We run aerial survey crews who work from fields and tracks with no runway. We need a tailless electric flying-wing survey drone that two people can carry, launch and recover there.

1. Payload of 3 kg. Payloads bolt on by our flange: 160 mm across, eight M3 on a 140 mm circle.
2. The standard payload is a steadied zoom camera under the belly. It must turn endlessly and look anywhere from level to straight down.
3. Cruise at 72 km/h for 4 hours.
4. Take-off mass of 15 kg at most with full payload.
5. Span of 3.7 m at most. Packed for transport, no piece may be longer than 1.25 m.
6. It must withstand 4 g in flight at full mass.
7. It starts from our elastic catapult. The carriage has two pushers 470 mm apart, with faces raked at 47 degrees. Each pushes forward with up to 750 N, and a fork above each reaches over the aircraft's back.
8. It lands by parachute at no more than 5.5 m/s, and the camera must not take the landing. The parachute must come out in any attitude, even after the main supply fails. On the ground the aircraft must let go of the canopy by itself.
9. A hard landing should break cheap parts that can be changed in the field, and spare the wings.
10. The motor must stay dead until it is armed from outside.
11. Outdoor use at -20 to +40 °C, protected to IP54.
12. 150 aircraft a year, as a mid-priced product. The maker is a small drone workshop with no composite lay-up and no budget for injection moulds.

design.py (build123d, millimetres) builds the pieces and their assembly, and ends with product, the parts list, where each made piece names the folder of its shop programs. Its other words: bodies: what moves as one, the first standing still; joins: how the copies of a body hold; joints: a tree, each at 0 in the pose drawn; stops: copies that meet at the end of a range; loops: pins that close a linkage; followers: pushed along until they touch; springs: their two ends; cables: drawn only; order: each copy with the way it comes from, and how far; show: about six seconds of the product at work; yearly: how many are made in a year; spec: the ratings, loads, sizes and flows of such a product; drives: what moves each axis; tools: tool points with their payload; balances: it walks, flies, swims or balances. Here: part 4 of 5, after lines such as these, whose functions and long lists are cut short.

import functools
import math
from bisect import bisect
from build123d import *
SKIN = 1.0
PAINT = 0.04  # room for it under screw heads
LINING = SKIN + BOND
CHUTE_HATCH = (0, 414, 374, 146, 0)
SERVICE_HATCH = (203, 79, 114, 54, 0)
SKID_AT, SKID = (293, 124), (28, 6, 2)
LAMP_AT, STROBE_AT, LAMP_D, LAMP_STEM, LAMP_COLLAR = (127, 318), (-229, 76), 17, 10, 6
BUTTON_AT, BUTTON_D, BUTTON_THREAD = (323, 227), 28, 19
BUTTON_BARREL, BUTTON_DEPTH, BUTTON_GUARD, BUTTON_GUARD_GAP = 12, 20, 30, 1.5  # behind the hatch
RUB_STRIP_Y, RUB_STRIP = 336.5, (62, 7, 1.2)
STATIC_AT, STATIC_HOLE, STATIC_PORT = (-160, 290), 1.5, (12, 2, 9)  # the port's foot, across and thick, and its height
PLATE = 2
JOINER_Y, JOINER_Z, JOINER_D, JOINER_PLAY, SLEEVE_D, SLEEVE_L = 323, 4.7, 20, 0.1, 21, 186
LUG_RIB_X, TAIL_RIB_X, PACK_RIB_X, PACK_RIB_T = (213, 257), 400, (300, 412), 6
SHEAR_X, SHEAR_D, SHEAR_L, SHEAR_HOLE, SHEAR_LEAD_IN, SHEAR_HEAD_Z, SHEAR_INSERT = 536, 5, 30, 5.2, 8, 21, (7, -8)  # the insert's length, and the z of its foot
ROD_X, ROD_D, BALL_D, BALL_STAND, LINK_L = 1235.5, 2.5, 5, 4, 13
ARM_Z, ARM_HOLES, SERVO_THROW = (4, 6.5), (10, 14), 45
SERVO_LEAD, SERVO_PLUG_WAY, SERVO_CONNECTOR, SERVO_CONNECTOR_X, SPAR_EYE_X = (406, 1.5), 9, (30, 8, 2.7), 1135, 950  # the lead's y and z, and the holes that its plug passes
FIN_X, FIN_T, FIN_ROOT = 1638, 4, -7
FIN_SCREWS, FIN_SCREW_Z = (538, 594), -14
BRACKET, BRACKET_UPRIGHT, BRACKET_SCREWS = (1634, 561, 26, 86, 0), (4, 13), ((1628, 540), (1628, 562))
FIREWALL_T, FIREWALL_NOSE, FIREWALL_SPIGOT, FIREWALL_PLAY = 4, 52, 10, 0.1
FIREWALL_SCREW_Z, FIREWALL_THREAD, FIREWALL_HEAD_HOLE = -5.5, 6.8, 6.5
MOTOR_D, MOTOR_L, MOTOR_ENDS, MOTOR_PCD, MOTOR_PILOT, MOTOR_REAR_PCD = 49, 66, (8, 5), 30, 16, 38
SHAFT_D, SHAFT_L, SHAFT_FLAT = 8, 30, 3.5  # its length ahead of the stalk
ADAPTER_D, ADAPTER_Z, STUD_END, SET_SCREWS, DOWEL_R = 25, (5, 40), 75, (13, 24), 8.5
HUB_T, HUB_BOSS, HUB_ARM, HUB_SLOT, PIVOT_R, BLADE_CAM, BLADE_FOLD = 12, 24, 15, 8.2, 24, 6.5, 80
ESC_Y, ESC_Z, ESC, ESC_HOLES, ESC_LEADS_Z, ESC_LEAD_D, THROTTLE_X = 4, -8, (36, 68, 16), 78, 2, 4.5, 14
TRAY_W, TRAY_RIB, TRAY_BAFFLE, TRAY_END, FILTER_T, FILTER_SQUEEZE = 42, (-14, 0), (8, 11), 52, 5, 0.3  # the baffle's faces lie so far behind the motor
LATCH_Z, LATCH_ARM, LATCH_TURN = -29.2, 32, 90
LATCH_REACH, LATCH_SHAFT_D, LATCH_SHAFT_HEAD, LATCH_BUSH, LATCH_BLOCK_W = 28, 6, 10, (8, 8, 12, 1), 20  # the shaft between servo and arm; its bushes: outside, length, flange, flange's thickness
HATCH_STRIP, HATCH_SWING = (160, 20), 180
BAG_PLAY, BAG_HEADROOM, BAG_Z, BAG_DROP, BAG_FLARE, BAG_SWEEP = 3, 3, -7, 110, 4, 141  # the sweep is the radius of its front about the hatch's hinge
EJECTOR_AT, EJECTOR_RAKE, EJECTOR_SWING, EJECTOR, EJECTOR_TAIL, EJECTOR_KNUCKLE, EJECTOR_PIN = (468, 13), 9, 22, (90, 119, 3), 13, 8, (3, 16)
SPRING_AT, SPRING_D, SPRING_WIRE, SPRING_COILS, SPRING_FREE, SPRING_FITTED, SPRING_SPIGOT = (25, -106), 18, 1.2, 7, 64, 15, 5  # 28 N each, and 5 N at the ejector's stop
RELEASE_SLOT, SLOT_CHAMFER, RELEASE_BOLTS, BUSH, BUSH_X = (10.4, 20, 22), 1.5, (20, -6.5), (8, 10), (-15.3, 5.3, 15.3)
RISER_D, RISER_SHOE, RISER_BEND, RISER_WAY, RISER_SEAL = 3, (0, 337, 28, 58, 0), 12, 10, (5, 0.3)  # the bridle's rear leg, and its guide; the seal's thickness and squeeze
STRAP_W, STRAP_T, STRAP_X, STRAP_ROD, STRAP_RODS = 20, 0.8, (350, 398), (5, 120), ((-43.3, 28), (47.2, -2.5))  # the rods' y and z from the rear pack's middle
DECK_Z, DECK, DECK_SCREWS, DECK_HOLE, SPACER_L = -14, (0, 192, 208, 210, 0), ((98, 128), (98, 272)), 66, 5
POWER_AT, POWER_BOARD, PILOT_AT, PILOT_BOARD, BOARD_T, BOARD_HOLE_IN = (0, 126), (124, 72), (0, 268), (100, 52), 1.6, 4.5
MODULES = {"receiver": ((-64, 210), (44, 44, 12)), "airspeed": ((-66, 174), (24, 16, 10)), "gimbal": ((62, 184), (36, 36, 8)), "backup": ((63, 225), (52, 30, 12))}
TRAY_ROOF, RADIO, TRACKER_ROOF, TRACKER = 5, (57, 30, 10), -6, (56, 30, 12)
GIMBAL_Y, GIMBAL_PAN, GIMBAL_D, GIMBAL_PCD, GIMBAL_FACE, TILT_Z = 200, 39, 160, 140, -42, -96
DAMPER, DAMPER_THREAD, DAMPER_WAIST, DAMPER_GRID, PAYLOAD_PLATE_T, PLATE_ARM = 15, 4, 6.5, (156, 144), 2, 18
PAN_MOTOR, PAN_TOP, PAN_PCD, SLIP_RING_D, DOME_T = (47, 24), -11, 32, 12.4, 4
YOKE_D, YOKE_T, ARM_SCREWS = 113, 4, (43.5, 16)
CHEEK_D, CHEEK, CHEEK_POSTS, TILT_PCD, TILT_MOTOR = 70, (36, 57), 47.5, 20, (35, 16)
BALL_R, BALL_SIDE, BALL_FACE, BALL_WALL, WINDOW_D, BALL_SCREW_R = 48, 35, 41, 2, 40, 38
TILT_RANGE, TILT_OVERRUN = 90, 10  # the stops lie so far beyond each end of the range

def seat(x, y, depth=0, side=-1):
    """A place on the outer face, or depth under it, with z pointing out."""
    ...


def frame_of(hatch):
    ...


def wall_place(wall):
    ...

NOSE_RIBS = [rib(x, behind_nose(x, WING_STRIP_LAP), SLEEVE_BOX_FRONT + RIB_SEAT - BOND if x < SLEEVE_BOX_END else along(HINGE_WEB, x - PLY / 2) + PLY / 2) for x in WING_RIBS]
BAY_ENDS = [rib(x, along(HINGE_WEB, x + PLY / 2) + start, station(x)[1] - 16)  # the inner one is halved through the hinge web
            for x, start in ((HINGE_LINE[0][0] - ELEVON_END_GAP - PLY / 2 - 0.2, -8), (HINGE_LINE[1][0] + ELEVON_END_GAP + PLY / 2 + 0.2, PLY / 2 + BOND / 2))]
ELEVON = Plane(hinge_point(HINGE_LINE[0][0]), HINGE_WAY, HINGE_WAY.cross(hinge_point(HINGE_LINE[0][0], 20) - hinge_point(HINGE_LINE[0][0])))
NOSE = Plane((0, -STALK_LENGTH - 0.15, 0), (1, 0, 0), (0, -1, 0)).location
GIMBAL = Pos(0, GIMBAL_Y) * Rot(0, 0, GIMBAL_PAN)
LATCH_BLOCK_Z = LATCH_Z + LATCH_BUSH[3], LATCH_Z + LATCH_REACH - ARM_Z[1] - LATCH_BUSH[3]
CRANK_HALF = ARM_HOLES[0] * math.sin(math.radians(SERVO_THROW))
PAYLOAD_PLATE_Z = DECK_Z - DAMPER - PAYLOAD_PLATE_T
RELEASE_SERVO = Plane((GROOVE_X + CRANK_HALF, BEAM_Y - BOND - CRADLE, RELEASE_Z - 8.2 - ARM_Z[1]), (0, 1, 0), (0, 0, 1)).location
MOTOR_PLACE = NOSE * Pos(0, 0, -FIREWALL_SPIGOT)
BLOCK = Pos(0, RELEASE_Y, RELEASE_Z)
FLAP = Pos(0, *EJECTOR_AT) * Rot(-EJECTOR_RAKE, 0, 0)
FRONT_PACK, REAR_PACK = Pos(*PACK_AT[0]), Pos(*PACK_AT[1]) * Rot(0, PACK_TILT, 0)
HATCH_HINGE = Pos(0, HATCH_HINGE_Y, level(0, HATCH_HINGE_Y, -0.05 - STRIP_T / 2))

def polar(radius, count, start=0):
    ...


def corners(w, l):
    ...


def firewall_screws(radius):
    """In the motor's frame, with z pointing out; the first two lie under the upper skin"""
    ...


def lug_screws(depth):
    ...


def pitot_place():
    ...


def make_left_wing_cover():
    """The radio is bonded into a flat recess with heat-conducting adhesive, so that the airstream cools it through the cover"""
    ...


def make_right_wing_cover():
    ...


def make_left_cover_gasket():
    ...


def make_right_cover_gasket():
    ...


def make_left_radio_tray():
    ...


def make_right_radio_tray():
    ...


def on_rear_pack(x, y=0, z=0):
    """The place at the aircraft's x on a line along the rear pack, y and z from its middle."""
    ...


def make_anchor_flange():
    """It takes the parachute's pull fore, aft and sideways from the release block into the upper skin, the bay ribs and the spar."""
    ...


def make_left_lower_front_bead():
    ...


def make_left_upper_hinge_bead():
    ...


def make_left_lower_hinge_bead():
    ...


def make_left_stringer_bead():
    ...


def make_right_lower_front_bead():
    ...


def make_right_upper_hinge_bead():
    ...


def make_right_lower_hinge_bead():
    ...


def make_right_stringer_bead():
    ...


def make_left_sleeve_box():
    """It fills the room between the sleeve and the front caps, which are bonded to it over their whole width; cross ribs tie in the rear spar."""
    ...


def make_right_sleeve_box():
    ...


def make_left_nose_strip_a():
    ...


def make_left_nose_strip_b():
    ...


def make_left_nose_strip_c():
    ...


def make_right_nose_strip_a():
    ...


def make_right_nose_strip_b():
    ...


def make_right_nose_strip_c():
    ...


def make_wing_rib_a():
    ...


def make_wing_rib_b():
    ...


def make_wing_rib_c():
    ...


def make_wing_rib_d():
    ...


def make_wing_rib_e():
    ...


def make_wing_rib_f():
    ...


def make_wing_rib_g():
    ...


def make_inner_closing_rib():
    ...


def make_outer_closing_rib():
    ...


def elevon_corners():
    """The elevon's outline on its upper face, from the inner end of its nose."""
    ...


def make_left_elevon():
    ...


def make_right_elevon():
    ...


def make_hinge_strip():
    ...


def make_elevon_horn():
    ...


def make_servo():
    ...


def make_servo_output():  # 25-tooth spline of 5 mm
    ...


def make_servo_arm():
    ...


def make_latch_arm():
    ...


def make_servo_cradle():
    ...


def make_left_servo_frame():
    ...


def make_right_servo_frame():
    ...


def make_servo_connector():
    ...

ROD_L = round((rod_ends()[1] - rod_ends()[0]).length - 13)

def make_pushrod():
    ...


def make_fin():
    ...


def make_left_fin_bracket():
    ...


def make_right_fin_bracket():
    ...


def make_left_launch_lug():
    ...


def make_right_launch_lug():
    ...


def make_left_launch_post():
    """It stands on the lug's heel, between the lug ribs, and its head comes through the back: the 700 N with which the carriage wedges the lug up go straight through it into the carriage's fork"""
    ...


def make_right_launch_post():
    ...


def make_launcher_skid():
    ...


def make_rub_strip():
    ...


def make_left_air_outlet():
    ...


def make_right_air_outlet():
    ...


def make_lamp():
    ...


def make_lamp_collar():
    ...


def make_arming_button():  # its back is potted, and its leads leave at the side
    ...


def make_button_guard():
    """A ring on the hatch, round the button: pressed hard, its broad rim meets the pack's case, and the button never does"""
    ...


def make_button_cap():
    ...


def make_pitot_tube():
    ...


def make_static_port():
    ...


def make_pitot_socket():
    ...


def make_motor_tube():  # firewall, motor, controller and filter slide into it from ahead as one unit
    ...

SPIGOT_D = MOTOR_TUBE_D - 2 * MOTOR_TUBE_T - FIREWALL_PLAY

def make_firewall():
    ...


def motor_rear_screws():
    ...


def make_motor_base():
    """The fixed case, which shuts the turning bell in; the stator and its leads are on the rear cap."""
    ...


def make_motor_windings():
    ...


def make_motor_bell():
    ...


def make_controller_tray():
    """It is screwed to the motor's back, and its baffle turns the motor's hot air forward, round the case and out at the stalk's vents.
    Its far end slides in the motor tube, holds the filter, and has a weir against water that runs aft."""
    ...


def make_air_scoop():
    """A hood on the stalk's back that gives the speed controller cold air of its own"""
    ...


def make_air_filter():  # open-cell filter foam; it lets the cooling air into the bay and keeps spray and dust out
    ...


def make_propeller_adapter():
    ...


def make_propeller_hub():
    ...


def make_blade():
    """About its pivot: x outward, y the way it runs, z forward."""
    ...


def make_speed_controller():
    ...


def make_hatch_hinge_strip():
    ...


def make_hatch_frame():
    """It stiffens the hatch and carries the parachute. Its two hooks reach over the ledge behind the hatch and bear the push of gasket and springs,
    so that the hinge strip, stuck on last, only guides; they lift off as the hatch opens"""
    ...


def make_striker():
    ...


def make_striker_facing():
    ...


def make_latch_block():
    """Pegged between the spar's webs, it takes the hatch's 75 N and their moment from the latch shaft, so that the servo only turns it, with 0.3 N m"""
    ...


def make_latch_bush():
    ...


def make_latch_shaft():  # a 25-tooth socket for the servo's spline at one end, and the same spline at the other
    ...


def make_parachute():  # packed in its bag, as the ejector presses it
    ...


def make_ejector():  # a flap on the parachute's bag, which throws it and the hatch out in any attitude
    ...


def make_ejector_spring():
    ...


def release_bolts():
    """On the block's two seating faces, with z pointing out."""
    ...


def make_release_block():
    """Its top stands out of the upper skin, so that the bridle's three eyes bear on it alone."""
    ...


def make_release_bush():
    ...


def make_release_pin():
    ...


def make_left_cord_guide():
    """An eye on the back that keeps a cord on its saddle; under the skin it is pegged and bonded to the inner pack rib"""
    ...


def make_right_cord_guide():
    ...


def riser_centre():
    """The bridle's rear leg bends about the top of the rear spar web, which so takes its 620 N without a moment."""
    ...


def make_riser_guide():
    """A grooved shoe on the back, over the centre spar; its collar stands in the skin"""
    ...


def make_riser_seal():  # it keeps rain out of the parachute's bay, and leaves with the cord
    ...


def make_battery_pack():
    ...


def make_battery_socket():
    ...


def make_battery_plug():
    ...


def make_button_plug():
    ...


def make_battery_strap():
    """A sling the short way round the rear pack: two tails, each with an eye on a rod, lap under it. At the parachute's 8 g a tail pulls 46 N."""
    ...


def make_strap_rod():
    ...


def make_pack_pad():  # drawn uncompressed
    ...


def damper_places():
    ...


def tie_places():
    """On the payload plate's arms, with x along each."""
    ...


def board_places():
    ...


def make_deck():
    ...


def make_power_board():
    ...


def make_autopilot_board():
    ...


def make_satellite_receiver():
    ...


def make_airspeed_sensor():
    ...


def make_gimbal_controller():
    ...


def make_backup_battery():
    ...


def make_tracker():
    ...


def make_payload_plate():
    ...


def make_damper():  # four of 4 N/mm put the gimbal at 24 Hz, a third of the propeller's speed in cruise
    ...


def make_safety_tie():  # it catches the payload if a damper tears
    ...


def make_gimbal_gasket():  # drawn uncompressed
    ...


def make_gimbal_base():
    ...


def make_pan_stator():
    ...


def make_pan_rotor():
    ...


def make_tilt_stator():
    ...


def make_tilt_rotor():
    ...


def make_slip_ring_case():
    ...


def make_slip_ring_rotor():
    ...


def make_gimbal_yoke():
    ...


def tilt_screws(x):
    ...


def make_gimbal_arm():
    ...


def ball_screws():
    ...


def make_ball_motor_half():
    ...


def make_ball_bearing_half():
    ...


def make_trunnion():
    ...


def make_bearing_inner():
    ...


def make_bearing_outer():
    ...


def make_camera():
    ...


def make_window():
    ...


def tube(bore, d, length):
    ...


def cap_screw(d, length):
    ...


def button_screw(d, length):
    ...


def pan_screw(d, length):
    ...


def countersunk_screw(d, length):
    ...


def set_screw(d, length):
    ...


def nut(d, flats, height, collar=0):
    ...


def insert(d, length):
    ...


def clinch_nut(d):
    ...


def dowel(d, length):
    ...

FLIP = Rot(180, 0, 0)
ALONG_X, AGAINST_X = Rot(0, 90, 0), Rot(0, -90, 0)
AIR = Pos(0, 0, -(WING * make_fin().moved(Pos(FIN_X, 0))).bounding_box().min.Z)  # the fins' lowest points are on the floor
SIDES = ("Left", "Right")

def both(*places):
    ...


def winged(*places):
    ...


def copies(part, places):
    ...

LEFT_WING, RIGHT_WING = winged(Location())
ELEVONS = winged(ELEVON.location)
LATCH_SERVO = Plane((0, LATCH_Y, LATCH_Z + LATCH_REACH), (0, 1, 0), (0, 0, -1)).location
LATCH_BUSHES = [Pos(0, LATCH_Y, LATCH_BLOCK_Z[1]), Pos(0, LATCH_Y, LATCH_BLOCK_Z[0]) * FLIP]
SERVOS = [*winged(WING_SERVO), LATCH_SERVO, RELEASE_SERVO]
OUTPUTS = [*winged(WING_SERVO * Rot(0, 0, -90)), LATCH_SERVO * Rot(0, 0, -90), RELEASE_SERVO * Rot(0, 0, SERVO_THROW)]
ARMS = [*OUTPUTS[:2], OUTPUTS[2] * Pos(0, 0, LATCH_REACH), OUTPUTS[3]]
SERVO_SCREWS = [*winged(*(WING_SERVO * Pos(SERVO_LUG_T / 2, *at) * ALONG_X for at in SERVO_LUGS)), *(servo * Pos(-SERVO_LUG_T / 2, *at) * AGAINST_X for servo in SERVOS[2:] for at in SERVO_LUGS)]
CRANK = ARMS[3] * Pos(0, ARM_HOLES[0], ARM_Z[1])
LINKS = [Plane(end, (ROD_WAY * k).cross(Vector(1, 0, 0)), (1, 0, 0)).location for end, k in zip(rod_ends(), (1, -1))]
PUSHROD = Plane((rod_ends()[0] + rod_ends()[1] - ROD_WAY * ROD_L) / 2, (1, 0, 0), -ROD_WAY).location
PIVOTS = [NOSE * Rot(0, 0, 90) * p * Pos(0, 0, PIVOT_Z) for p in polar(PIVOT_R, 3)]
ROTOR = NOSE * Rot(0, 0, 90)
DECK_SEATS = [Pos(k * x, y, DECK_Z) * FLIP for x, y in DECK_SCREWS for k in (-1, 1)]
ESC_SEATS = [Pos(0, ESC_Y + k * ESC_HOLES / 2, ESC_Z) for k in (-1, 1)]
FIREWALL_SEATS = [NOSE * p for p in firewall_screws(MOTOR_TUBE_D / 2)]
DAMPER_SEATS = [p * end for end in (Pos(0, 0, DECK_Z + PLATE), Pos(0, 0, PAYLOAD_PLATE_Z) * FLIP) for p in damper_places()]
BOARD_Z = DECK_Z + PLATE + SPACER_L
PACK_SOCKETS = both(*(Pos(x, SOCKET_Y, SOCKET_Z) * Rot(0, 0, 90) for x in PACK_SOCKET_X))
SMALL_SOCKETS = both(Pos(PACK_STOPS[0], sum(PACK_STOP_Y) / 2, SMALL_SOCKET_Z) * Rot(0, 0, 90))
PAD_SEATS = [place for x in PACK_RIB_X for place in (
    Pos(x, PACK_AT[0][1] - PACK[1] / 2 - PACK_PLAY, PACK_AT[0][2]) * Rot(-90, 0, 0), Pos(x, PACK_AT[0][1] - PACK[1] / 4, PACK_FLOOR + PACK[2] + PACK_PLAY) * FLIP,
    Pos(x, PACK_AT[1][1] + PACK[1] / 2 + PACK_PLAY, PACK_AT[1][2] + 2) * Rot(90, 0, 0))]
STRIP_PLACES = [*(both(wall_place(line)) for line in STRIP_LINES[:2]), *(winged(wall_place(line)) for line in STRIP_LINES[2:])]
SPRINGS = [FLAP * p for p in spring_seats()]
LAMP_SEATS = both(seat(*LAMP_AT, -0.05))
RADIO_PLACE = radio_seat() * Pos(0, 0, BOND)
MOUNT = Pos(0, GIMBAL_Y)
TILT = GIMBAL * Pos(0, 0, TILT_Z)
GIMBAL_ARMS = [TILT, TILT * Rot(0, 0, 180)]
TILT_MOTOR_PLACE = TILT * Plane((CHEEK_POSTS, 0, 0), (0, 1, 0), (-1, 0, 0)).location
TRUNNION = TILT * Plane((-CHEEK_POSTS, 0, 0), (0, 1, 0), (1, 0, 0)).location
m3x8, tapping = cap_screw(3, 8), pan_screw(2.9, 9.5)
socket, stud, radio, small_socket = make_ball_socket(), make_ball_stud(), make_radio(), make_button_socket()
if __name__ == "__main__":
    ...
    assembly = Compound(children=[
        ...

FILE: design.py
        AIR * LEFT_WING * make_left_lower_front_bead(),  # Left lower front bead-1
        AIR * RIGHT_WING * make_right_lower_front_bead(),  # Right lower front bead-1
        AIR * LEFT_WING * make_left_upper_hinge_bead(),  # Left upper hinge bead-1
        AIR * RIGHT_WING * make_right_upper_hinge_bead(),  # Right upper hinge bead-1
        AIR * LEFT_WING * make_left_lower_hinge_bead(),  # Left lower hinge bead-1
        AIR * RIGHT_WING * make_right_lower_hinge_bead(),  # Right lower hinge bead-1
        AIR * LEFT_WING * make_left_stringer_bead(),  # Left stringer bead-1
        AIR * RIGHT_WING * make_right_stringer_bead(),  # Right stringer bead-1
        *copies(make_wing_rib_a(), winged(wall_place(NOSE_RIBS[0]))),  # Wing rib A
        *copies(make_wing_rib_b(), winged(wall_place(NOSE_RIBS[1]))),  # Wing rib B
        *copies(make_wing_rib_c(), winged(wall_place(NOSE_RIBS[2]))),  # Wing rib C
        *copies(make_wing_rib_d(), winged(wall_place(NOSE_RIBS[3]))),  # Wing rib D
        *copies(make_wing_rib_e(), winged(wall_place(NOSE_RIBS[4]))),  # Wing rib E
        *copies(make_wing_rib_f(), winged(wall_place(NOSE_RIBS[5]))),  # Wing rib F
        *copies(make_wing_rib_g(), winged(wall_place(NOSE_RIBS[6]))),  # Wing rib G
        AIR * LEFT_WING * make_left_sleeve_box(),  # Left sleeve box-1
        AIR * RIGHT_WING * make_right_sleeve_box(),  # Right sleeve box-1
        AIR * STRIP_PLACES[2][0] * make_left_nose_strip_a(),  # Left nose strip A-1
        AIR * STRIP_PLACES[2][1] * make_right_nose_strip_a(),  # Right nose strip A-1
        AIR * STRIP_PLACES[3][0] * make_left_nose_strip_b(),  # Left nose strip B-1
        AIR * STRIP_PLACES[3][1] * make_right_nose_strip_b(),  # Right nose strip B-1
        AIR * STRIP_PLACES[4][0] * make_left_nose_strip_c(),  # Left nose strip C-1
        AIR * STRIP_PLACES[4][1] * make_right_nose_strip_c(),  # Right nose strip C-1
        *copies(make_inner_closing_rib(), winged(wall_place(BAY_ENDS[0]))),  # Inner closing rib
        *copies(make_outer_closing_rib(), winged(wall_place(BAY_ENDS[1]))),  # Outer closing rib
        AIR * LEFT_WING * make_left_radio_tray(),  # Left radio tray-1
        AIR * RIGHT_WING * make_right_radio_tray(),  # Right radio tray-1
        AIR * LEFT_WING * make_left_cover_gasket(),  # Left cover gasket-1
        AIR * RIGHT_WING * make_right_cover_gasket(),  # Right cover gasket-1
        AIR * LEFT_WING * make_left_wing_cover(),  # Left wing cover-1
        AIR * RIGHT_WING * make_right_wing_cover(),  # Right wing cover-1
        AIR * winged(RADIO_PLACE)[0] * radio,  # Radio modem-1
        AIR * winged(RADIO_PLACE)[1] * radio,  # Video transmitter-1
        AIR * ELEVONS[0] * make_left_elevon(),  # Left elevon-1
        AIR * ELEVONS[1] * make_right_elevon(),  # Right elevon-1
        *copies(make_hinge_strip(), winged(ELEVON.location * Pos(sum(p.X for p in elevon_corners()[:2]) / 2, 0, 0.02))),  # Hinge strip
        *copies(make_elevon_horn(), winged(Pos(ROD_X - BALL_STAND - 2, 0))),  # Elevon horn
        *copies(insert(2.5, 4), winged(LINKS[1] * Pos(0, 0, -BALL_STAND))),  # Horn insert
        AIR * LEFT_WING * make_left_servo_frame(),  # Left servo frame-1
        AIR * RIGHT_WING * make_right_servo_frame(),  # Right servo frame-1
        *copies(make_servo(), SERVOS),  # Servo
        *copies(make_servo_output(), OUTPUTS),  # Servo output
        *copies(make_servo_arm(), [*ARMS[:2], ARMS[3]]),  # Servo arm
        AIR * ARMS[2] * make_latch_arm(),  # Latch arm-1
        *copies(button_screw(2.5, 6), [p * Pos(0, 0, ARM_Z[1]) for p in ARMS]),  # Servo arm screw
        *copies(pan_screw(2.2, 6.5), SERVO_SCREWS),  # Servo screw
        *copies(make_servo_cradle(), SERVOS[2:]),  # Servo cradle
        *copies(make_servo_connector(), winged(Pos(SERVO_CONNECTOR_X, *SERVO_LEAD))),  # Servo connector
        *copies(stud, winged(LINKS[0])),  # Servo ball stud
        *copies(socket, winged(LINKS[0])),  # Servo ball socket
        *copies(stud, winged(LINKS[1])),  # Horn ball stud
        *copies(socket, winged(LINKS[1])),  # Horn ball socket
        *copies(make_pushrod(), winged(PUSHROD)),  # Pushrod
        *copies(nut(2.5, 5, 2), winged(*(link * Pos(0, LINK_L) * Rot(-90, 0, 0) for link in LINKS))),  # Pushrod nut
        AIR * LEFT_WING * make_left_fin_bracket(),  # Left fin bracket-1
        AIR * RIGHT_WING * make_right_fin_bracket(),  # Right fin bracket-1
        *copies(tapping, winged(*(Pos(*at, FIN_ROOT) * FLIP for at in BRACKET_SCREWS))),  # Bracket screw
        *copies(make_fin(), winged(Pos(FIN_X, 0))),  # Fin
        *copies(pan_screw(3, 12), winged(*(Pos(FIN_X + FIN_T / 2 + BRACKET_UPRIGHT[0], y, FIN_SCREW_Z) * ALONG_X for y in FIN_SCREWS))),  # Fin screw
        *copies(nut(3, 5.5, 2.4), winged(*(Pos(FIN_X - FIN_T / 2, y, FIN_SCREW_Z) * AGAINST_X for y in FIN_SCREWS))),  # Fin nut
        AIR * make_left_launch_lug(),  # Left launch lug-1
        AIR * make_right_launch_lug(),  # Right launch lug-1
        AIR * make_left_launch_post(),  # Left launch post-1
        AIR * make_right_launch_post(),  # Right launch post-1
        *copies(tube(3.2, 7, 0.5), both(*(p * FLIP for p in lug_screws(SKIN)))),  # Lug washer
        *copies(tapping, both(*(p * FLIP for p in lug_screws(SKIN + 0.5)))),  # Lug screw
        *copies(make_launcher_skid(), both(seat(*SKID_AT, -0.03))),  # Launcher skid
        AIR * seat(0, RUB_STRIP_Y, -0.03) * make_rub_strip(),  # Rub strip-1
        AIR * make_left_air_outlet(),  # Left air outlet-1
        AIR * make_right_air_outlet(),  # Right air outlet-1
        *copies(make_lamp_collar(), LAMP_SEATS),  # Lamp collar
        *copies(make_lamp(), [*(p * Pos(0, 0, LAMP_COLLAR) for p in LAMP_SEATS), seat(*STROBE_AT, -0.03)]),  # Lamp
        AIR * seat(*BUTTON_AT, -PAINT) * make_arming_button(),  # Arming button-1
        AIR * seat(*BUTTON_AT, -PAINT) * make_button_cap(),  # Arming button cap-1
        AIR * seat(*BUTTON_AT, SKIN + 0.1) * FLIP * nut(BUTTON_THREAD, 22, 3),  # Button nut-1
        AIR * make_button_guard(),  # Button guard-1
        AIR * SMALL_SOCKETS[0] * small_socket,  # Button socket-1
        AIR * SMALL_SOCKETS[1] * small_socket,  # Charge socket-1
        AIR * SMALL_SOCKETS[0] * make_button_plug(),  # Button plug-1
        AIR * pitot_place() * make_pitot_tube(),  # Airspeed tube-1
        AIR * make_pitot_socket(),  # Pitot socket-1
        AIR * seat(*STATIC_AT, LINING) * FLIP * make_static_port(),  # Static port-1
        AIR * NOSE * make_motor_tube(),  # Motor tube-1
        AIR * NOSE * make_firewall(),  # Firewall-1
        *copies(button_screw(3, 6), FIREWALL_SEATS),  # Firewall screw
        AIR * MOTOR_PLACE * make_motor_base(),  # Motor base-1
        AIR * MOTOR_PLACE * make_motor_windings(),  # Motor windings-1
        AIR * ROTOR * Pos(0, 0, -FIREWALL_SPIGOT) * make_motor_bell(),  # Motor bell-1
        *copies(countersunk_screw(4, 20), [NOSE * p * Pos(0, 0, FIREWALL_T) for p in polar(MOTOR_PCD / 2, 4, 45)]),  # Motor screw
        AIR * ROTOR * make_propeller_adapter(),  # Propeller adapter-1
        *copies(set_screw(4, 8), [ROTOR * Pos(SHAFT_FLAT + 8, 0, z) * ALONG_X for z in SET_SCREWS]),  # Adapter set screw
        AIR * ROTOR * Pos(-DOWEL_R, 0, ADAPTER_Z[1] - 5) * dowel(3, 10),  # Drive dowel-1
        AIR * ROTOR * Pos(0, 0, ADAPTER_Z[1]) * make_propeller_hub(),  # Propeller hub-1
        AIR * ROTOR * Pos(0, 0, ADAPTER_Z[1] + HUB_T) * tube(8.4, 16, 1.6),  # Hub washer-1
        AIR * ROTOR * Pos(0, 0, ADAPTER_Z[1] + HUB_T + 1.6) * nut(8, 13, 6.8, 2.4),  # Hub nut-1
        *copies(make_blade(), PIVOTS),  # Propeller blade
        *copies(cap_screw(4, 22), [p * Pos(0, -HUB_ARM / 2) * Rot(90, 0, 0) for p in PIVOTS]),  # Pivot bolt
        *copies(nut(4, 7, 3.2, 1.8), [p * Pos(0, HUB_ARM / 2) * Rot(-90, 0, 0) for p in PIVOTS]),  # Pivot nut
        AIR * make_controller_tray(),  # Controller tray-1
        AIR * Pos(0, ESC_Y, ESC_Z) * make_speed_controller(),  # Speed controller-1
        *copies(cap_screw(3, 6), [p * Pos(0, 0, 2) for p in ESC_SEATS]),  # Controller screw
        *copies(cap_screw(3, 16), [MOTOR_PLACE * p * Pos(0, 0, -MOTOR_L - TRAY_BAFFLE[1]) * FLIP for p in motor_rear_screws()]),  # Tray screw
        *copies(insert(3, 4), ESC_SEATS),  # Tray insert
        AIR * Pos(0, TRAY_END + FILTER_T) * Rot(90, 0, 0) * make_air_filter(),  # Air filter-1
        AIR * make_air_scoop(),  # Air scoop-1
        AIR * make_parachute(),  # Parachute-1
        AIR * FLAP * make_ejector(),  # Ejector-1
        *copies(make_ejector_spring(), SPRINGS),  # Ejector spring
        *copies(dowel(*EJECTOR_PIN), both(FLAP * Pos((EJECTOR[0] + 1 - EJECTOR_PIN[1]) / 2, 0) * ALONG_X)),  # Ejector pin
        AIR * make_hatch_frame(),  # Hatch frame-1
        AIR * make_hatch_hinge_strip(),  # Hatch hinge strip-1
        AIR * make_striker(),  # Striker-1
        AIR * make_striker_facing(),  # Striker facing-1
        AIR * Pos(0, JOINER_Y, sum(LATCH_BLOCK_Z) / 2) * make_latch_block(),  # Latch block-1
        *copies(make_latch_bush(), LATCH_BUSHES),  # Latch bush
        AIR * OUTPUTS[2] * make_latch_shaft(),  # Latch shaft-1
        AIR * BLOCK * make_release_block(),  # Release block-1
        *copies(cap_screw(4, 8), [BLOCK * p * Pos(0, 0, PLATE) for p in release_bolts()]),  # Release bolt
        *copies(make_release_bush(), [BLOCK * Pos(x, 0) * ALONG_X for x in BUSH_X]),  # Release bush
        AIR * make_anchor_flange(),  # Anchor flange-1
        AIR * BLOCK * ALONG_X * make_release_pin(),  # Release pin-1
        AIR * make_left_cord_guide(),  # Left cord guide-1
        AIR * make_right_cord_guide(),  # Right cord guide-1
        AIR * make_riser_guide(),  # Riser guide-1
        AIR * Pos(0, 0, riser_centre().Z - RISER_SEAL[0]) * make_riser_seal(),  # Riser seal-1
        AIR * CRANK * tube(2.7, 5, 3),  # Crank sleeve-1
        AIR * CRANK * Pos(0, 0, 3) * cap_screw(2.5, 6),  # Crank screw-1
        *copies(make_battery_pack(), both(FRONT_PACK, REAR_PACK)),  # Battery pack
        *copies(make_battery_socket(), PACK_SOCKETS),  # Battery socket
        *copies(make_battery_plug(), PACK_SOCKETS),  # Battery plug
        *copies(make_battery_strap(), both(*map(on_rear_pack, STRAP_X))),  # Battery strap
        *copies(make_strap_rod(), both(*(on_rear_pack((sum(PACK_RIB_X) - STRAP_ROD[1]) / 2, *at) * ALONG_X for at in STRAP_RODS))),  # Strap rod
        *copies(make_pack_pad(), both(*PAD_SEATS)),  # Pack pad
        AIR * Pos(0, 0, DECK_Z) * make_deck(),  # Deck-1
        *copies(m3x8, DECK_SEATS),  # Deck screw
        *copies(insert(3, 4), [p * Pos(0, 0, -PLATE) for p in DECK_SEATS]),  # Deck insert
        AIR * Pos(*POWER_AT, BOARD_Z) * make_power_board(),  # Power board-1
        AIR * Pos(*PILOT_AT, BOARD_Z) * make_autopilot_board(),  # Autopilot board-1
        *copies(tube(3.2, 6, SPACER_L), [p * Pos(0, 0, DECK_Z + PLATE) for p in board_places()]),  # Board spacer
        *copies(button_screw(3, 14), [p * Pos(0, 0, BOARD_Z + BOARD_T) for p in board_places()]),  # Board screw
        *copies(nut(3, 5.5, 2.4, 1.6), [p * Pos(0, 0, DECK_Z) * FLIP for p in board_places()]),  # Board nut
        AIR * Pos(*MODULES["receiver"][0], DECK_Z + PLATE) * make_satellite_receiver(),  # Satellite receiver-1
        AIR * Pos(*MODULES["airspeed"][0], DECK_Z + PLATE) * make_airspeed_sensor(),  # Airspeed sensor-1
        AIR * Pos(*MODULES["gimbal"][0], DECK_Z + PLATE) * make_gimbal_controller(),  # Gimbal controller-1
        AIR * Pos(*MODULES["backup"][0], DECK_Z + PLATE) * make_backup_battery(),  # Backup battery-1
        AIR * frame_of(SERVICE_HATCH) * Pos(0, 0, TRACKER_ROOF) * FLIP * make_tracker(),  # Tracker-1
        *copies(make_damper(), [p * Pos(0, 0, DECK_Z - DAMPER) for p in damper_places()]),  # Damper
        *copies(tube(4.3, 9, 0.8), DAMPER_SEATS),  # Damper washer
        *copies(button_screw(4, 6), [p * Pos(0, 0, 0.8) for p in DAMPER_SEATS]),  # Damper screw
        *copies(make_safety_tie(), [p * Pos(0, 0, DECK_Z + PLATE) for p in tie_places()]),  # Safety tie
        AIR * MOUNT * Pos(0, 0, PAYLOAD_PLATE_Z) * make_payload_plate(),  # Payload plate-1
        AIR * MOUNT * make_gimbal_base(),  # Gimbal base-1
        AIR * MOUNT * Pos(0, 0, GIMBAL_FACE + 1.6) * make_gimbal_gasket(),  # Gimbal gasket-1
        *copies(clinch_nut(3), [MOUNT * p * Pos(0, 0, PAYLOAD_PLATE_Z + PAYLOAD_PLATE_T) for p in polar(GIMBAL_PCD / 2, 8, 22.5)]),  # Flange nut
        *copies(cap_screw(3, 12), [MOUNT * p * Pos(0, 0, PAYLOAD_PLATE_Z - 7) * FLIP for p in polar(GIMBAL_PCD / 2, 8, 22.5)]),  # Flange screw
        AIR * MOUNT * Pos(0, 0, PAN_TOP) * FLIP * make_pan_stator(),  # Pan stator-1
        AIR * GIMBAL * Pos(0, 0, PAN_TOP) * FLIP * make_pan_rotor(),  # Pan rotor-1
        *copies(m3x8, [MOUNT * p * Pos(0, 0, PAN_TOP + DOME_T) for p in polar(PAN_PCD / 2, 4, 45)]),  # Pan stator screw
        *copies(m3x8, [GIMBAL * p * Pos(0, 0, PAN_TOP - PAN_MOTOR[1] - 4) * FLIP for p in polar(PAN_PCD / 2, 4, 45)]),  # Pan rotor screw
        AIR * MOUNT * Pos(0, 0, PAN_TOP + DOME_T) * make_slip_ring_case(),  # Slip ring case-1
        AIR * GIMBAL * Pos(0, 0, PAN_TOP + DOME_T) * make_slip_ring_rotor(),  # Slip ring rotor-1
        AIR * GIMBAL * make_gimbal_yoke(),  # Gimbal yoke-1
        *copies(make_gimbal_arm(), GIMBAL_ARMS),  # Gimbal arm
        *copies(pan_screw(2.9, 13), [GIMBAL * p * Pos(0, 0, GIMBAL_FACE + YOKE_T) for p in corners(2 * ARM_SCREWS[0], 2 * ARM_SCREWS[1])]),  # Yoke screw
        *copies(cap_screw(3, 10), [arm * p for arm in GIMBAL_ARMS for p in tilt_screws(CHEEK_POSTS + 6)]),  # Cheek screw
        AIR * TILT_MOTOR_PLACE * make_tilt_stator(),  # Tilt stator-1
        AIR * TILT_MOTOR_PLACE * make_tilt_rotor(),  # Tilt rotor-1
        *copies(m3x8, [TILT * p * FLIP for p in tilt_screws(CHEEK_POSTS - TILT_MOTOR[1] - 4)]),  # Tilt rotor screw
        AIR * TRUNNION * make_trunnion(),  # Trunnion-1
        AIR * TRUNNION * Pos(0, 0, CHEEK_POSTS - BALL_SIDE) * make_bearing_inner(),  # Bearing inner ring-1
        AIR * TRUNNION * Pos(0, 0, CHEEK_POSTS - BALL_SIDE) * make_bearing_outer(),  # Bearing outer ring-1
        AIR * TILT * make_ball_motor_half(),  # Ball motor half-1
        AIR * TILT * make_ball_bearing_half(),  # Ball bearing half-1
        *copies(tapping, [TILT * Pos(-3, *at) * AGAINST_X for at in ball_screws()]),  # Ball half screw
        AIR * TILT * make_camera(),  # Camera-1
        AIR * TILT * Pos(0, 1.25 - BALL_FACE) * Rot(-90, 0, 0) * make_window(),  # Camera window-1
    ])


# ---------------------------------------------------------------- the product

def at(place):
    return list((AIR * place).position)


def way(place, *direction):
    return list((place * Pos(*(direction or (0, 0, 1)))).position - place.position)


def each(name, *numbers):
    return [f"{name}-{n}" for n in (numbers if len(numbers) > 1 else range(1, numbers[0] + 1))]


def put(names, source=None, travel=160):
    """A step of the order; source is a direction, or a place whose z gives it."""
    step = {"put": [names] if isinstance(names, str) else list(names)}
    return step | {"from": way(source) if isinstance(source, Location) else list(source), "travel": travel} if source else step


def singly(names, places, travel=25):
    return [put(name, place, travel) for name, place in zip(names, places)]


def group(name, steps, source, travel=160):
    return [{"group": name, "steps": steps}, put("@" + name, source, travel)]


def glued(names, *onto):
    return [[name, other, "glue"] for name in ([names] if isinstance(names, str) else names) for other in onto]


def made(material, finish, *names):
    return {name: {"folder": name.lower().replace(" ", "_"), "material": material, "finish": finish} for name in names}


def handed(*names):
    return [f"{side} {name}" for name in names for side in SIDES]


def bought(what, *names, **facts):
    return {name: {"bought": what, **facts} for name in names}


def thread(d, start, end, male=False, pitch=None):
    return {"male": male, "d": d, "pitch": pitch or {2.5: 0.45, 3: 0.5, 4: 0.7, 5: 0.8, 8: 1.25}[d], "from": list(start), "to": list(end)}


def tapped(d, places, z0, z1):
    return [thread(d, (p * Pos(0, 0, z0)).position, (p * Pos(0, 0, z1)).position) for p in places]


GREY, BLACK = "#9a9ca6 paint", "#1c1c1e plastic"
ABOVE, BELOW, AHEAD, ASTERN = (0, 0, 1), (0, 0, -1), (0, -1, 0), (0, 1, 0)
MOTOR = "cased brushless outrunner motor 3734 for gliders, 400 KV, 1,500 W, with rear leads and two shielded ball bearings"
WING_SERVO_NAME = "digital wing servo 10 mm, 6 V, 1 N m, metal gears 300:1, two ball bearings, potentiometer, O-rings"
PAN_MOTOR_NAME = "gimbal motor 4108, 12 V, 0.15 N m, hollow shaft, with bearings and magnetic encoder"
TILT_MOTOR_NAME = "gimbal motor 2806, 12 V, 0.05 N m, hollow shaft, with bearings and magnetic encoder"
FRONT_RIB_NAMES, REAR_RIB_NAMES = ["Bay rib", "Battery rib", "Inner pack rib", "Outer pack rib"], ["Parachute rib", "Inner lug rib", "Outer lug rib", "Tail rib"]
WING_RIB_NAMES = [*(f"Wing rib {letter}" for letter in "ABCDEFG"), "Inner closing rib", "Outer closing rib"]
BODY_STRIP_NAMES, WING_STRIP_NAMES = ["inner nose strip", "outer nose strip"], [f"nose strip {letter}" for letter in "ABC"]

pieces = {
    **made("PC", GREY, "Lower body skin", "Upper body skin", "Payload cover", "Parachute hatch", *handed("battery hatch", "lower wing skin", "upper wing skin")),
    **made("PA12", GREY, "Service hatch", "Striker", "Air scoop", *handed("wing cover", "launch lug")),
    **made("PA12", BLACK, "Payload frame", "Tracker tray", "Sleeve block", "Servo cradle", "Elevon horn", "Launcher skid", "Rub strip", "Lamp collar", "Pitot socket", "Controller tray", "Hatch frame", "Ejector", "Anchor flange", "Latch block", "Riser guide", "Button guard", "Gimbal base", "Gimbal yoke", "Gimbal arm", "Ball motor half", "Ball bearing half",
           *handed("battery box", "parachute frame", "radio tray", "servo frame", "fin bracket", "air outlet", "sleeve box", "launch post", "cord guide", *BODY_STRIP_NAMES, *WING_STRIP_NAMES)),
    **made("PA12", "#8c8e96 plastic", *handed("joint rib", "root rib", "tip rib")),
    **made("phenolic laminate", "#26262a plastic", "Front spar web", "Rear spar web", "Release beam", "Keel", "Deck"),
    **made("plywood", GREY, "Fin"),
    **made("plywood", "plywood", "Front wall", "Rear wall", *FRONT_RIB_NAMES, *REAR_RIB_NAMES, "Wing spar web", "Front wing web", "Hinge web", "Stringer", *WING_RIB_NAMES),
    **made("cedar", GREY, *handed("elevon")),
    **made("foam", "grey foam", "Root gasket"),
    **made("foam", "black foam", "Air filter", "Riser seal"),
    **made("aluminium 6061-T6", "#c89a48 anodised", "Firewall"),

    **made("aluminium 6061-T6", "black anodised", "Payload plate", "Trunnion", "Release block", "Motor tube"),
    **made("aluminium 7075-T6", "black anodised", "Propeller adapter"),
    **made("aluminium 7075-T6", "aluminium", "Propeller hub", "Incidence pin"),
    **made("stainless steel 303", "stainless steel", "Release pin"),
    **made("stainless spring steel 301", "stainless steel", "Ejector spring"),
    **made("FR4", "green", "Power board", "Autopilot board"),
    **bought("self-adhesive soft closed-cell foam strip 2.6 x 1.5, 15 kPa", "Payload gasket", "Parachute gasket", "Service gasket", *handed("battery gasket", "cover gasket"), material="foam", finish="black foam", grams=1),
    **bought("self-adhesive soft closed-cell foam strip 7 x 3, 15 kPa", "Gimbal gasket", material="foam", finish="black foam", grams=1),
    **bought("aramid hinge tape 20 x 0.2", "Hatch hinge strip", material="fabric", finish=GREY, grams=1, flexible=True),
    **bought("cable tie 3.6 x 1.1, 130 N", "Safety tie", material="PA6", finish=BLACK, grams=0.4, flexible=True),
    **bought("PVC sealing tape 19 x 0.2", *handed("hatch tape"), material="PVC", finish="#b9bbc4 plastic", grams=4, flexible=True),
    **bought("aramid hinge tape 14 x 0.2", "Hinge strip", material="fabric", finish=GREY, grams=2, flexible=True),
    **bought("pultruded carbon strip 10 x 1", *handed("lower spar cap", "upper spar cap"), material="carbon fibre", finish="black", grams=17),
    **bought("pultruded carbon strip 10 x 1", *handed("lower front cap", "upper front cap"), material="carbon fibre", finish="black", grams=11),
    **{name: facts for names, grams in ((("upper spar bead", "lower spar bead"), 11), (("upper front bead", "lower front bead"), 7), (("upper hinge bead", "lower hinge bead"), 3.3), (("stringer bead",), 1.5))
       for name, facts in bought("elastic MS polymer adhesive, 300 % at break, laid from the cartridge", *handed(*names), material="MS polymer rubber", finish="black rubber", grams=grams).items()},
    **bought("carbon sleeve tube 21 x 20 x 186, one end plugged", "Sleeve", material="carbon fibre", finish="black", grams=10),
    **bought("carbon wing tube 20 x 16 x 369", "Joiner", material="carbon fibre", finish="black", grams=63),
    **bought("six-pole keyed socket, MPX", "Wing socket", material="PA6", finish="green plastic", grams=3),
    **bought("six-pole keyed plug, MPX", "Wing plug", material="PA6", finish="green plastic", grams=3),
    **bought(MOTOR, "Motor base", material="aluminium", finish="#c89a48 anodised", grams=95,
             threads=tapped(4, polar(MOTOR_PCD / 2, 4, 45), 0, -MOTOR_ENDS[0]) + tapped(3, motor_rear_screws(), -MOTOR_L, MOTOR_ENDS[1] - MOTOR_L)),
    **bought(MOTOR, "Motor windings", material="copper on silicon steel", finish="copper", grams=165),
    **bought(MOTOR, "Motor bell", material="aluminium and steel", finish="black anodised", grams=145),
    **bought("folding propeller blade 15 x 13, carbon", "Propeller blade", material="carbon fibre", finish="#2a2a2a plastic", grams=15),
    **bought("brushless speed controller 6S, 80 A, opto-coupled, potted, with brake and settable current limit", "Speed controller", material="aluminium", finish="#3050a0 anodised", grams=85),
    **bought(WING_SERVO_NAME, "Servo", material="aluminium", finish="#b02a24 anodised", grams=27),
    **bought(WING_SERVO_NAME, "Servo output", material="steel", finish="steel", grams=1.5, threads=[thread(2.5, (0, 0, ARM_Z[0]), (0, 0, -1))]),
    **bought("servo arm 14 mm, 25-tooth spline", "Servo arm", material="aluminium", finish="aluminium", grams=1, threads=tapped(2.5, [Pos(0, r) for r in ARM_HOLES], *ARM_Z)),
    **bought("servo arm 32 mm, 25-tooth spline", "Latch arm", material="aluminium", finish="#c03030 anodised", grams=2),
    **bought("ball link M2.5, aluminium", "Servo ball stud", material="stainless steel", finish="stainless steel", grams=0.8, threads=[thread(2.5, (0, 0, -BALL_STAND), (0, 0, -BALL_STAND - 3.5), True)]),
    **bought("ball link M2.5, aluminium", "Servo ball socket", material="aluminium", finish="aluminium", grams=0.6, threads=[thread(2.5, (0, LINK_L, 0), (0, 5.5, 0))]),
    **bought("ball link M2.5, nylon", "Horn ball stud", material="stainless steel", finish="stainless steel", grams=0.8, threads=[thread(2.5, (0, 0, -BALL_STAND), (0, 0, -BALL_STAND - 3.5), True)]),
    **bought("ball link M2.5, nylon", "Horn ball socket", material="PA6", finish=BLACK, grams=0.3, threads=[thread(2.5, (0, LINK_L, 0), (0, 5.5, 0))]),
    **bought(f"ROD M2.5x{ROD_L}", "Pushrod", material="stainless steel", finish="stainless steel"),
    **bought("battery pack, lithium-ion 21700 6S3P 22.2 V 16 Ah, cased, with leads, fuse, protection board and thermistor", "Battery pack", material="lithium-ion cells in ABS", finish="#2f4f8f plastic", grams=1350),
    **bought("cable plug XT90, two poles, keyed", "Battery plug", material="PA6", finish="yellow plastic", grams=9),
    **bought("cable socket XT90, two poles, keyed", "Battery socket", material="PA6", finish="yellow plastic", grams=7),
    **bought("cable plug, two poles, keyed, 3 A", "Button plug", material="PA6", finish=BLACK, grams=0.5),
    **bought("cable socket, two poles, keyed, 3 A", "Button socket", "Charge socket", material="PA6", finish=BLACK, grams=0.7),
    **bought("servo connector, three poles, locking, plug in its socket", "Servo connector", material="PA6", finish=BLACK, grams=1),
    **bought("hook-and-loop strap 20 mm, two tails whose eye ends hitch round a rod", "Battery strap", material="fabric", finish="red fabric", grams=3, flexible=True),
    **bought("pultruded carbon rod 5 x 120", "Strap rod", material="carbon fibre", finish="black", grams=3.6),
    **bought("self-adhesive closed-cell foam strip 6 x 2", "Pack pad", material="foam", finish="black foam", grams=0.05),
    **bought("backup battery, four NiMH cells, 4.8 V 350 mAh, with fuse", "Backup battery", material="NiMH cells in ABS", finish="#2f4f8f plastic", grams=30),
    **bought("parachute with 8 m2 of open mouth and 14 m2 of cloth, ripstop nylon 40 g/m2, with pilot chute and three-leg bridle, in its deployment bag", "Parachute", material="fabric", finish="orange fabric", grams=690),
    **bought("servo shaft extension 6 x 28, 25-tooth socket and spline", "Latch shaft", material="stainless steel", finish="stainless steel", grams=8, threads=[thread(2.5, (0, 0, LATCH_REACH + ARM_Z[0]), (0, 0, LATCH_REACH - 1))]),
    **bought("wrapped composite flanged bush 6 x 8 x 8", "Latch bush", material="mild steel strip with sintered bronze and PTFE lining", finish="tin-plated steel", grams=1.7),
    **bought("self-adhesive PTFE tape 0.2", "Striker facing", material="PTFE", finish="#9a9ca6 plastic", grams=0.1, flexible=True),
    **bought("wrapped composite bush 6 x 8 x 10", "Release bush", material="mild steel strip with sintered bronze and PTFE lining", finish="tin-plated steel", grams=1.65),
    **bought("satellite receiver with patch antenna and compass, 5 V", "Satellite receiver", material="ABS", finish="white plastic", grams=35),
    **bought("air data module, differential pressure sensor and barometer on two hose barbs, 5 V", "Airspeed sensor", material="ABS", finish=BLACK, grams=5),
    **bought("airspeed tube 4 x 45", "Airspeed tube", material="aluminium", finish="aluminium", grams=1),
    **bought("flush static port for 4 mm hose", "Static port", material="aluminium", finish="aluminium", grams=1),
    **bought("two-axis brushless gimbal controller, 12 V", "Gimbal controller", material="ABS", finish="#505058 plastic", grams=18),
    **bought("satellite tracker with own cell and protection, 5 V", "Tracker", material="ABS", finish="orange plastic", grams=32),
    **bought("radio modem 900 MHz with antenna, 5 V 2 W", "Radio modem", material="ABS", finish="#505058 plastic", grams=28),
    **bought("video transmitter 1.2 GHz with antenna, 12 V 4 W", "Video transmitter", material="ABS", finish="#505058 plastic", grams=28),
    **bought("LED beacon 17 mm, 5 V 1 W, sealed", "Lamp", material="PC", finish="white plastic", grams=3),
    **bought("latching push button 19 mm, short body, potted leads, IP67", "Arming button", material="aluminium", finish="#6b6840 anodised", grams=14, threads=[thread(BUTTON_THREAD, (0, 0, 0), (0, 0, -BUTTON_BARREL), True, 1)]),
    **bought("latching push button 19 mm, short body, potted leads, IP67", "Arming button cap", material="PC", finish="white plastic", grams=1),
    **bought("panel nut M19 x 1", "Button nut", material="aluminium", finish="aluminium", grams=1, threads=[thread(BUTTON_THREAD, (0, 0, 0), (0, 0, 3), pitch=1)]),
    **bought("waisted silicone gel mount 15 x 15 M4, two tapped holes, 4 N/mm", "Damper", material="silicone rubber", finish="black rubber", grams=5, threads=[thread(4, (0, 0, 0), (0, 0, DAMPER_THREAD)), thread(4, (0, 0, DAMPER), (0, 0, DAMPER - DAMPER_THREAD))]),
    **bought(PAN_MOTOR_NAME, "Pan stator", material="aluminium and copper", finish="black anodised", grams=75, threads=tapped(3, polar(PAN_PCD / 2, 4, 45), 0, 4.6)),
    **bought(PAN_MOTOR_NAME, "Pan rotor", material="aluminium and steel", finish="#55555c anodised", grams=50, threads=tapped(3, polar(PAN_PCD / 2, 4, 45), PAN_MOTOR[1], PAN_MOTOR[1] - 4.6)),
    **bought(TILT_MOTOR_NAME, "Tilt stator", material="aluminium and copper", finish="black anodised", grams=28, threads=tapped(3, polar(TILT_PCD / 2, 4, 45), 0, 4.6)),
    **bought(TILT_MOTOR_NAME, "Tilt rotor", material="aluminium and steel", finish="#55555c anodised", grams=20, threads=tapped(3, polar(TILT_PCD / 2, 4, 45), TILT_MOTOR[1], TILT_MOTOR[1] - 4.6)),
    **bought("capsule slip ring 12.4 mm, 12 ways, 2 A", "Slip ring case", material="PA6", finish=BLACK, grams=6),
    **bought("capsule slip ring 12.4 mm, 12 ways, 2 A", "Slip ring rotor", material="brass", finish="brass", grams=2),
    **bought("BEARING 6800", "Bearing inner ring", "Bearing outer ring"),
    **bought("zoom camera block with inertial sensor, 12 V 4 W", "Camera", material="aluminium and glass", finish="#303034 plastic", grams=140),
    **bought("coated glass window 40 x 2", "Camera window", material="glass", finish="clear", grams=6),
    **bought("nylon pan screw M5 x 30", "Shear screw", material="PA6", finish="white plastic", grams=0.9, threads=[thread(SHEAR_D, (0, 0, 0), (0, 0, -SHEAR_L), True)]),
    **bought("nylon pan screw M3 x 12", "Fin screw", material="PA6", finish="white plastic", grams=0.2, threads=[thread(3, (0, 0, 0), (0, 0, -12), True)]),
    **bought("nylon nut M3", "Fin nut", material="PA6", finish="white plastic", grams=0.1, threads=[thread(3, (0, 0, 0), (0, 0, 2.4))]),
    **bought("round spacer M3 x 5, bore 3.2, outside 6, nylon", "Board spacer", material="PA6", finish="white plastic", grams=0.1),
    **bought("round spacer M2.5 x 3, bore 2.7, outside 5, brass", "Crank sleeve", material="brass", finish="brass", grams=0.4),
    # Screws that go into metal without a lock nut are set with medium thread lock; the cover and firewall screws, beside polycarbonate, have a nylon patch instead
    **{name: {"bought": size, "material": "stainless steel A2", "finish": finish} for finish, sizes in {
        "stainless steel": {
            "ISO7380 M2.5x6": ("Cover screw", "Servo arm screw"), "ISO7380 M3x6": ("Firewall screw",), "ISO7380 M3x14": ("Board screw",), "ISO7380 M4x6": ("Damper screw",), "ISO4762 M2.5x6": ("Crank screw",),
            "ISO4762 M3x6": ("Controller screw",), "ISO4762 M3x16": ("Tray screw",), "ISO4762 M3x8": ("Deck screw", "Pan stator screw", "Pan rotor screw", "Tilt rotor screw"), "ISO4762 M4x8": ("Release bolt",), "ISO4762 M4x22": ("Pivot bolt",), "ISO10642 M4x20": ("Motor screw",),
            "ISO10511 M3": ("Board nut",), "ISO10511 M4": ("Pivot nut",), "ISO4032 M2.5": ("Pushrod nut",), "ISO7089 M3": ("Lug washer",), "ISO2338 3x10": ("Drive dowel",), "ISO2338 3x16": ("Incidence dowel", "Ejector pin"), "ISO7089 M4": ("Damper washer",), "TAPPING 2.2x6.5": ("Servo screw",)},
        "blackened steel": {
            "ISO4762 M3x10": ("Cheek screw",), "ISO4762 M3x12": ("Flange screw",), "ISO4026 M4x8": ("Adapter set screw",), "ISO7040 M8": ("Hub nut",), "ISO7089 M8": ("Hub washer",),
            "TAPPING 2.9x9.5": ("Bracket screw", "Lug screw", "Ball half screw"), "TAPPING 2.9x13": ("Yoke screw",)},
    }.items() for size, names in sizes.items() for name in names},
    **bought("INSERT M2.5x4", "Cover insert", "Horn insert"),
    **bought("INSERT M3x4", "Deck insert", "Tray insert"),
    **bought("CLINCH M3", "Flange nut"),
    **bought("INSERT M5x7", "Shear insert"),
}
pieces["Propeller adapter"]["threads"] = [thread(8, (0, 0, STUD_END), (0, 0, ADAPTER_Z[1] + HUB_T - 1), True), *(thread(4, (ADAPTER_D / 2, 0, z), (SHAFT_D / 2, 0, z)) for z in SET_SCREWS)]
pieces["Firewall"]["threads"] = tapped(3, firewall_screws(SPIGOT_D / 2), 0, -FIREWALL_THREAD)

LOWER, UPPER = "Lower body skin-1", "Upper body skin-1"
FRONT_RIBS, REAR_RIBS = ([copy for name in names for copy in each(name, 2)] for names in (FRONT_RIB_NAMES, REAR_RIB_NAMES))
BODY_WALLS = ["Front spar web-1", "Rear spar web-1", "Front wall-1", "Rear wall-1", *each("Keel", 2), *FRONT_RIBS, *REAR_RIBS]
ON_DECK = ["Satellite receiver-1", "Airspeed sensor-1", "Gimbal controller-1", "Backup battery-1"]

bodies = {
    "airframe": [LOWER],
    "propeller": ["Motor bell-1", "Propeller adapter-1", *each("Adapter set screw", 2), "Drive dowel-1", "Propeller hub-1", "Hub washer-1", "Hub nut-1", *each("Pivot bolt", 3), *each("Pivot nut", 3)],
    **{f"blade {n}": [f"Propeller blade-{n}"] for n in (1, 2, 3)},
    "latch": ["Servo output-3", "Latch shaft-1", "Latch arm-1", "Servo arm screw-3"],
    "parachute hatch": ["Parachute hatch-1", "Hatch frame-1", "Striker-1", "Striker facing-1"],
    "parachute": ["Parachute-1"],
    "ejector": ["Ejector-1"],
    "release crank": ["Servo output-4", "Servo arm-3", "Servo arm screw-4", "Crank sleeve-1", "Crank screw-1"],
    "release pin": ["Release pin-1"],
    "gimbal yoke": ["Pan rotor-1", "Slip ring rotor-1", "Gimbal yoke-1", *each("Pan rotor screw", 4), *each("Gimbal arm", 2), *each("Yoke screw", 4), *each("Cheek screw", 8), "Tilt stator-1", "Trunnion-1", "Bearing inner ring-1"],
    "camera ball": ["Tilt rotor-1", *each("Tilt rotor screw", 4), "Bearing outer ring-1", "Ball motor half-1", "Ball bearing half-1", *each("Ball half screw", 3), "Camera-1", "Camera window-1"],
}

# Caps, webs, ribs, sleeves, pins and the anchor flange are bonded with structural epoxy. The skins go on with an elastic adhesive, at 40 C, so that in use they are drawn taut over the carbon;
# the ribs stand proud of caps, hinge web and stringer, and so set the thick bond line on these
# Tapes, gaskets and modules stick by their adhesive backs, and the radios by heat-conducting adhesive: all "glue" here
# Inserts are set hot, servo arms sit on splines under their screws, and the cable plugs are gripped by their contacts: all "press" here
joins = [
    *glued(UPPER, LOWER), *glued([*BODY_WALLS, "Motor tube-1", *(f"{name}-1" for name in handed(*BODY_STRIP_NAMES))], LOWER, UPPER), *glued([*each("Release beam", 2), "Front wall-1"], *each("Bay rib", 2)),
    *glued("Anchor flange-1", "Release block-1", *each("Release beam", 2), *each("Bay rib", 2), "Front spar web-1", UPPER), *([copy, "Release block-1", "press"] for copy in each("Release bush", 3)),
    *glued("Latch block-1", "Front spar web-1", "Rear spar web-1"), *([copy, "Latch block-1", "press"] for copy in each("Latch bush", 2)), ["Latch shaft-1", "Servo output-3", "press"], *glued("Striker facing-1", "Striker-1"),
    *glued(["Riser guide-1", "Air scoop-1"], UPPER), ["Riser seal-1", "Riser guide-1", "press"], *glued("Button guard-1", "Left battery hatch-1"), *glued("Charge socket-1", "Right battery box-1"),
    *glued(each("Keel", 2), "Front wall-1", "Release beam-2", "Motor tube-1"), *glued("Motor tube-1", "Front wall-1"), *glued("Air filter-1", "Controller tray-1"),
    *glued(FRONT_RIBS, "Front spar web-1"), *glued(REAR_RIBS, "Rear spar web-1"), *glued("Button socket-1", "Left battery box-1"), ["Button plug-1", "Button socket-1", "press"],
    *glued("Rear wall-1", *each("Parachute rib", 2)), *glued("Payload frame-1", "Front wall-1", "Front spar web-1", *each("Bay rib", 2)), *glued("Hatch hinge strip-1", LOWER, "Parachute hatch-1"),
    *glued(["Payload frame-1", "Tracker tray-1", "Pitot socket-1", "Static port-1", "Rub strip-1", "Lamp-3", *each("Lamp collar", 2), *each("Launcher skid", 2)], LOWER),
    *glued("Payload gasket-1", "Payload frame-1"), *glued(["Service gasket-1", "Tracker-1"], "Tracker tray-1"), *glued(ON_DECK, "Deck-1"),
    *glued("Servo cradle-1", "Rear spar web-1"), *glued("Servo cradle-2", "Release beam-1"), *glued(["Striker-1", "Hatch frame-1"], "Parachute hatch-1"), *glued(each("Sleeve block", 4), "Front spar web-1", "Rear spar web-1"),
    *glued(["Slip ring case-1", "Gimbal gasket-1"], "Gimbal base-1"), *glued("Slip ring rotor-1", "Gimbal yoke-1"), *glued(["Camera window-1", "Camera-1"], "Ball motor half-1"),
    *glued("Bearing outer ring-1", "Ball bearing half-1"), *glued("Airspeed tube-1", "Pitot socket-1"), ["Drive dowel-1", "Propeller adapter-1", "press"],
    *([f"Cover insert-{n}", holder, "press"] for n, holder in enumerate(["Payload frame-1"] * 4 + ["Tracker tray-1"] * 2 + ["Left radio tray-1"] * 2 + ["Right radio tray-1"] * 2, 1)),
    *([copy, "Payload frame-1", "press"] for copy in each("Deck insert", 4)), *([copy, "Controller tray-1", "press"] for copy in each("Tray insert", 2)),
    *([copy, "Payload plate-1", "press"] for copy in each("Flange nut", 8)), *([copy, "Deck-1", "tie"] for copy in each("Safety tie", 4)),
    *([f"Servo arm-{n}", f"Servo output-{m}", "press"] for n, m in enumerate((1, 2, 4), 1)), ["Latch arm-1", "Latch shaft-1", "press"],
]

joints = [
    {"name": "propeller", "type": "hinge", "on": "airframe", "moves": "propeller", "at": at(NOSE), "axis": way(NOSE)},
    *({"name": f"blade {n} fold", "type": "hinge", "on": "propeller", "moves": f"blade {n}", "at": at(p), "axis": way(p, 0, 1, 0), "range": [0, BLADE_FOLD], "holds_by": "load"} for n, p in enumerate(PIVOTS, 1)),
    {"name": "parachute latch", "type": "hinge", "on": "airframe", "moves": "latch", "at": at(LATCH_SERVO), "axis": way(LATCH_SERVO), "range": [0, LATCH_TURN]},
    {"name": "parachute hatch", "type": "hinge", "on": "airframe", "moves": "parachute hatch", "at": at(HATCH_HINGE), "axis": [1, 0, 0], "range": [0, HATCH_SWING], "after": {"parachute latch": LATCH_TURN},
     "holds_by": ["Striker facing-1", "Latch arm-1"], "flexes": "Hatch hinge strip-1"},
    {"name": "parachute", "type": "slide", "on": "airframe", "moves": "parachute", "at": at(Pos(*CHUTE_HATCH[:2], BAG_Z)), "axis": list(BELOW), "range": [0, BAG_DROP], "after": {"parachute latch": LATCH_TURN, "parachute hatch": HATCH_SWING},
     "holds_by": ["Parachute-1", "Hatch frame-1"], "comes_out": True},
    {"name": "ejector", "type": "hinge", "on": "airframe", "moves": "ejector", "at": at(FLAP), "axis": [1, 0, 0], "range": [0, EJECTOR_SWING]},
    {"name": "line release", "type": "hinge", "on": "airframe", "moves": "release crank", "at": at(RELEASE_SERVO), "axis": way(RELEASE_SERVO), "range": [0, 2 * SERVO_THROW]},
    {"name": "release pin", "type": "slide", "on": "airframe", "moves": "release pin", "at": at(BLOCK), "axis": [1, 0, 0], "range": [0, 2 * CRANK_HALF]},
    {"name": "gimbal pan", "type": "hinge", "on": "airframe", "moves": "gimbal yoke", "at": at(MOUNT * Pos(0, 0, PAN_TOP - PAN_MOTOR[1] / 2)), "axis": [0, 0, 1]},
    {"name": "gimbal tilt", "type": "hinge", "on": "gimbal yoke", "moves": "camera ball", "at": at(TILT), "axis": way(TILT, 1, 0, 0), "range": [0, TILT_RANGE]},
]
stops = [*({"joint": f"blade {n} fold", "at": end, "between": [f"Propeller blade-{n}", "Propeller hub-1"]} for n in (1, 2, 3) for end in (0, BLADE_FOLD)),
         {"joint": "parachute hatch", "at": HATCH_SWING, "between": ["Parachute hatch-1", LOWER]}, {"joint": "ejector", "at": EJECTOR_SWING, "between": ["Ejector-1", "Left parachute frame-1"]}]
followers = [{"joint": "ejector", "between": ["Ejector-1", "Parachute-1"], "toward": 1}]
springs = [{"copy": f"Ejector spring-{n}", "from": ["ejector", at(p)], "to": ["airframe", at(p * Pos(0, 0, SPRING_FITTED))]} for n, p in enumerate(SPRINGS, 1)]
loops = [{"between": ["release pin", "release crank"], "type": "slot", "at": at(CRANK * Pos(0, 0, 3)), "axis": [0, 0, 1], "along": [0, 1, 0]}]
servo_drive = {"rated": 0.4, "peak": 1, "speed": 500}
drives = [
    {"joint": "propeller", "by": ["Motor windings-1", "Motor bell-1"], "rated": 1.2, "peak": 1.4, "speed": 45000},
    {"joint": "parachute latch", "by": ["Servo-3", "Servo output-3"], **servo_drive},
    {"joint": "line release", "by": ["Servo-4", "Servo output-4"], **servo_drive},
    {"joint": "gimbal pan", "by": ["Pan stator-1", "Pan rotor-1"], "rated": 0.1, "peak": 0.15, "speed": 120},
    {"joint": "gimbal tilt", "by": ["Tilt stator-1", "Tilt rotor-1"], "rated": 0.035, "peak": 0.05, "speed": 120},
]


def servo_steps(n, arm=None):
    """Servo n with its arm."""
    return [put([f"Servo-{n}", f"Servo output-{n}"]), *([put(arm, ARMS[n - 1], 15), put(f"Servo arm screw-{n}", ARMS[n - 1], 15)] if arm else [])]


def cradle_steps(n):
    return [put(f"Servo cradle-{n - 2}", ASTERN, 20), put(each("Servo screw", 2 * n - 1, 2 * n), AHEAD, 15)]


body_steps, pack_steps, joint_steps, closing_steps, wing_steps = [], [], [], [], []
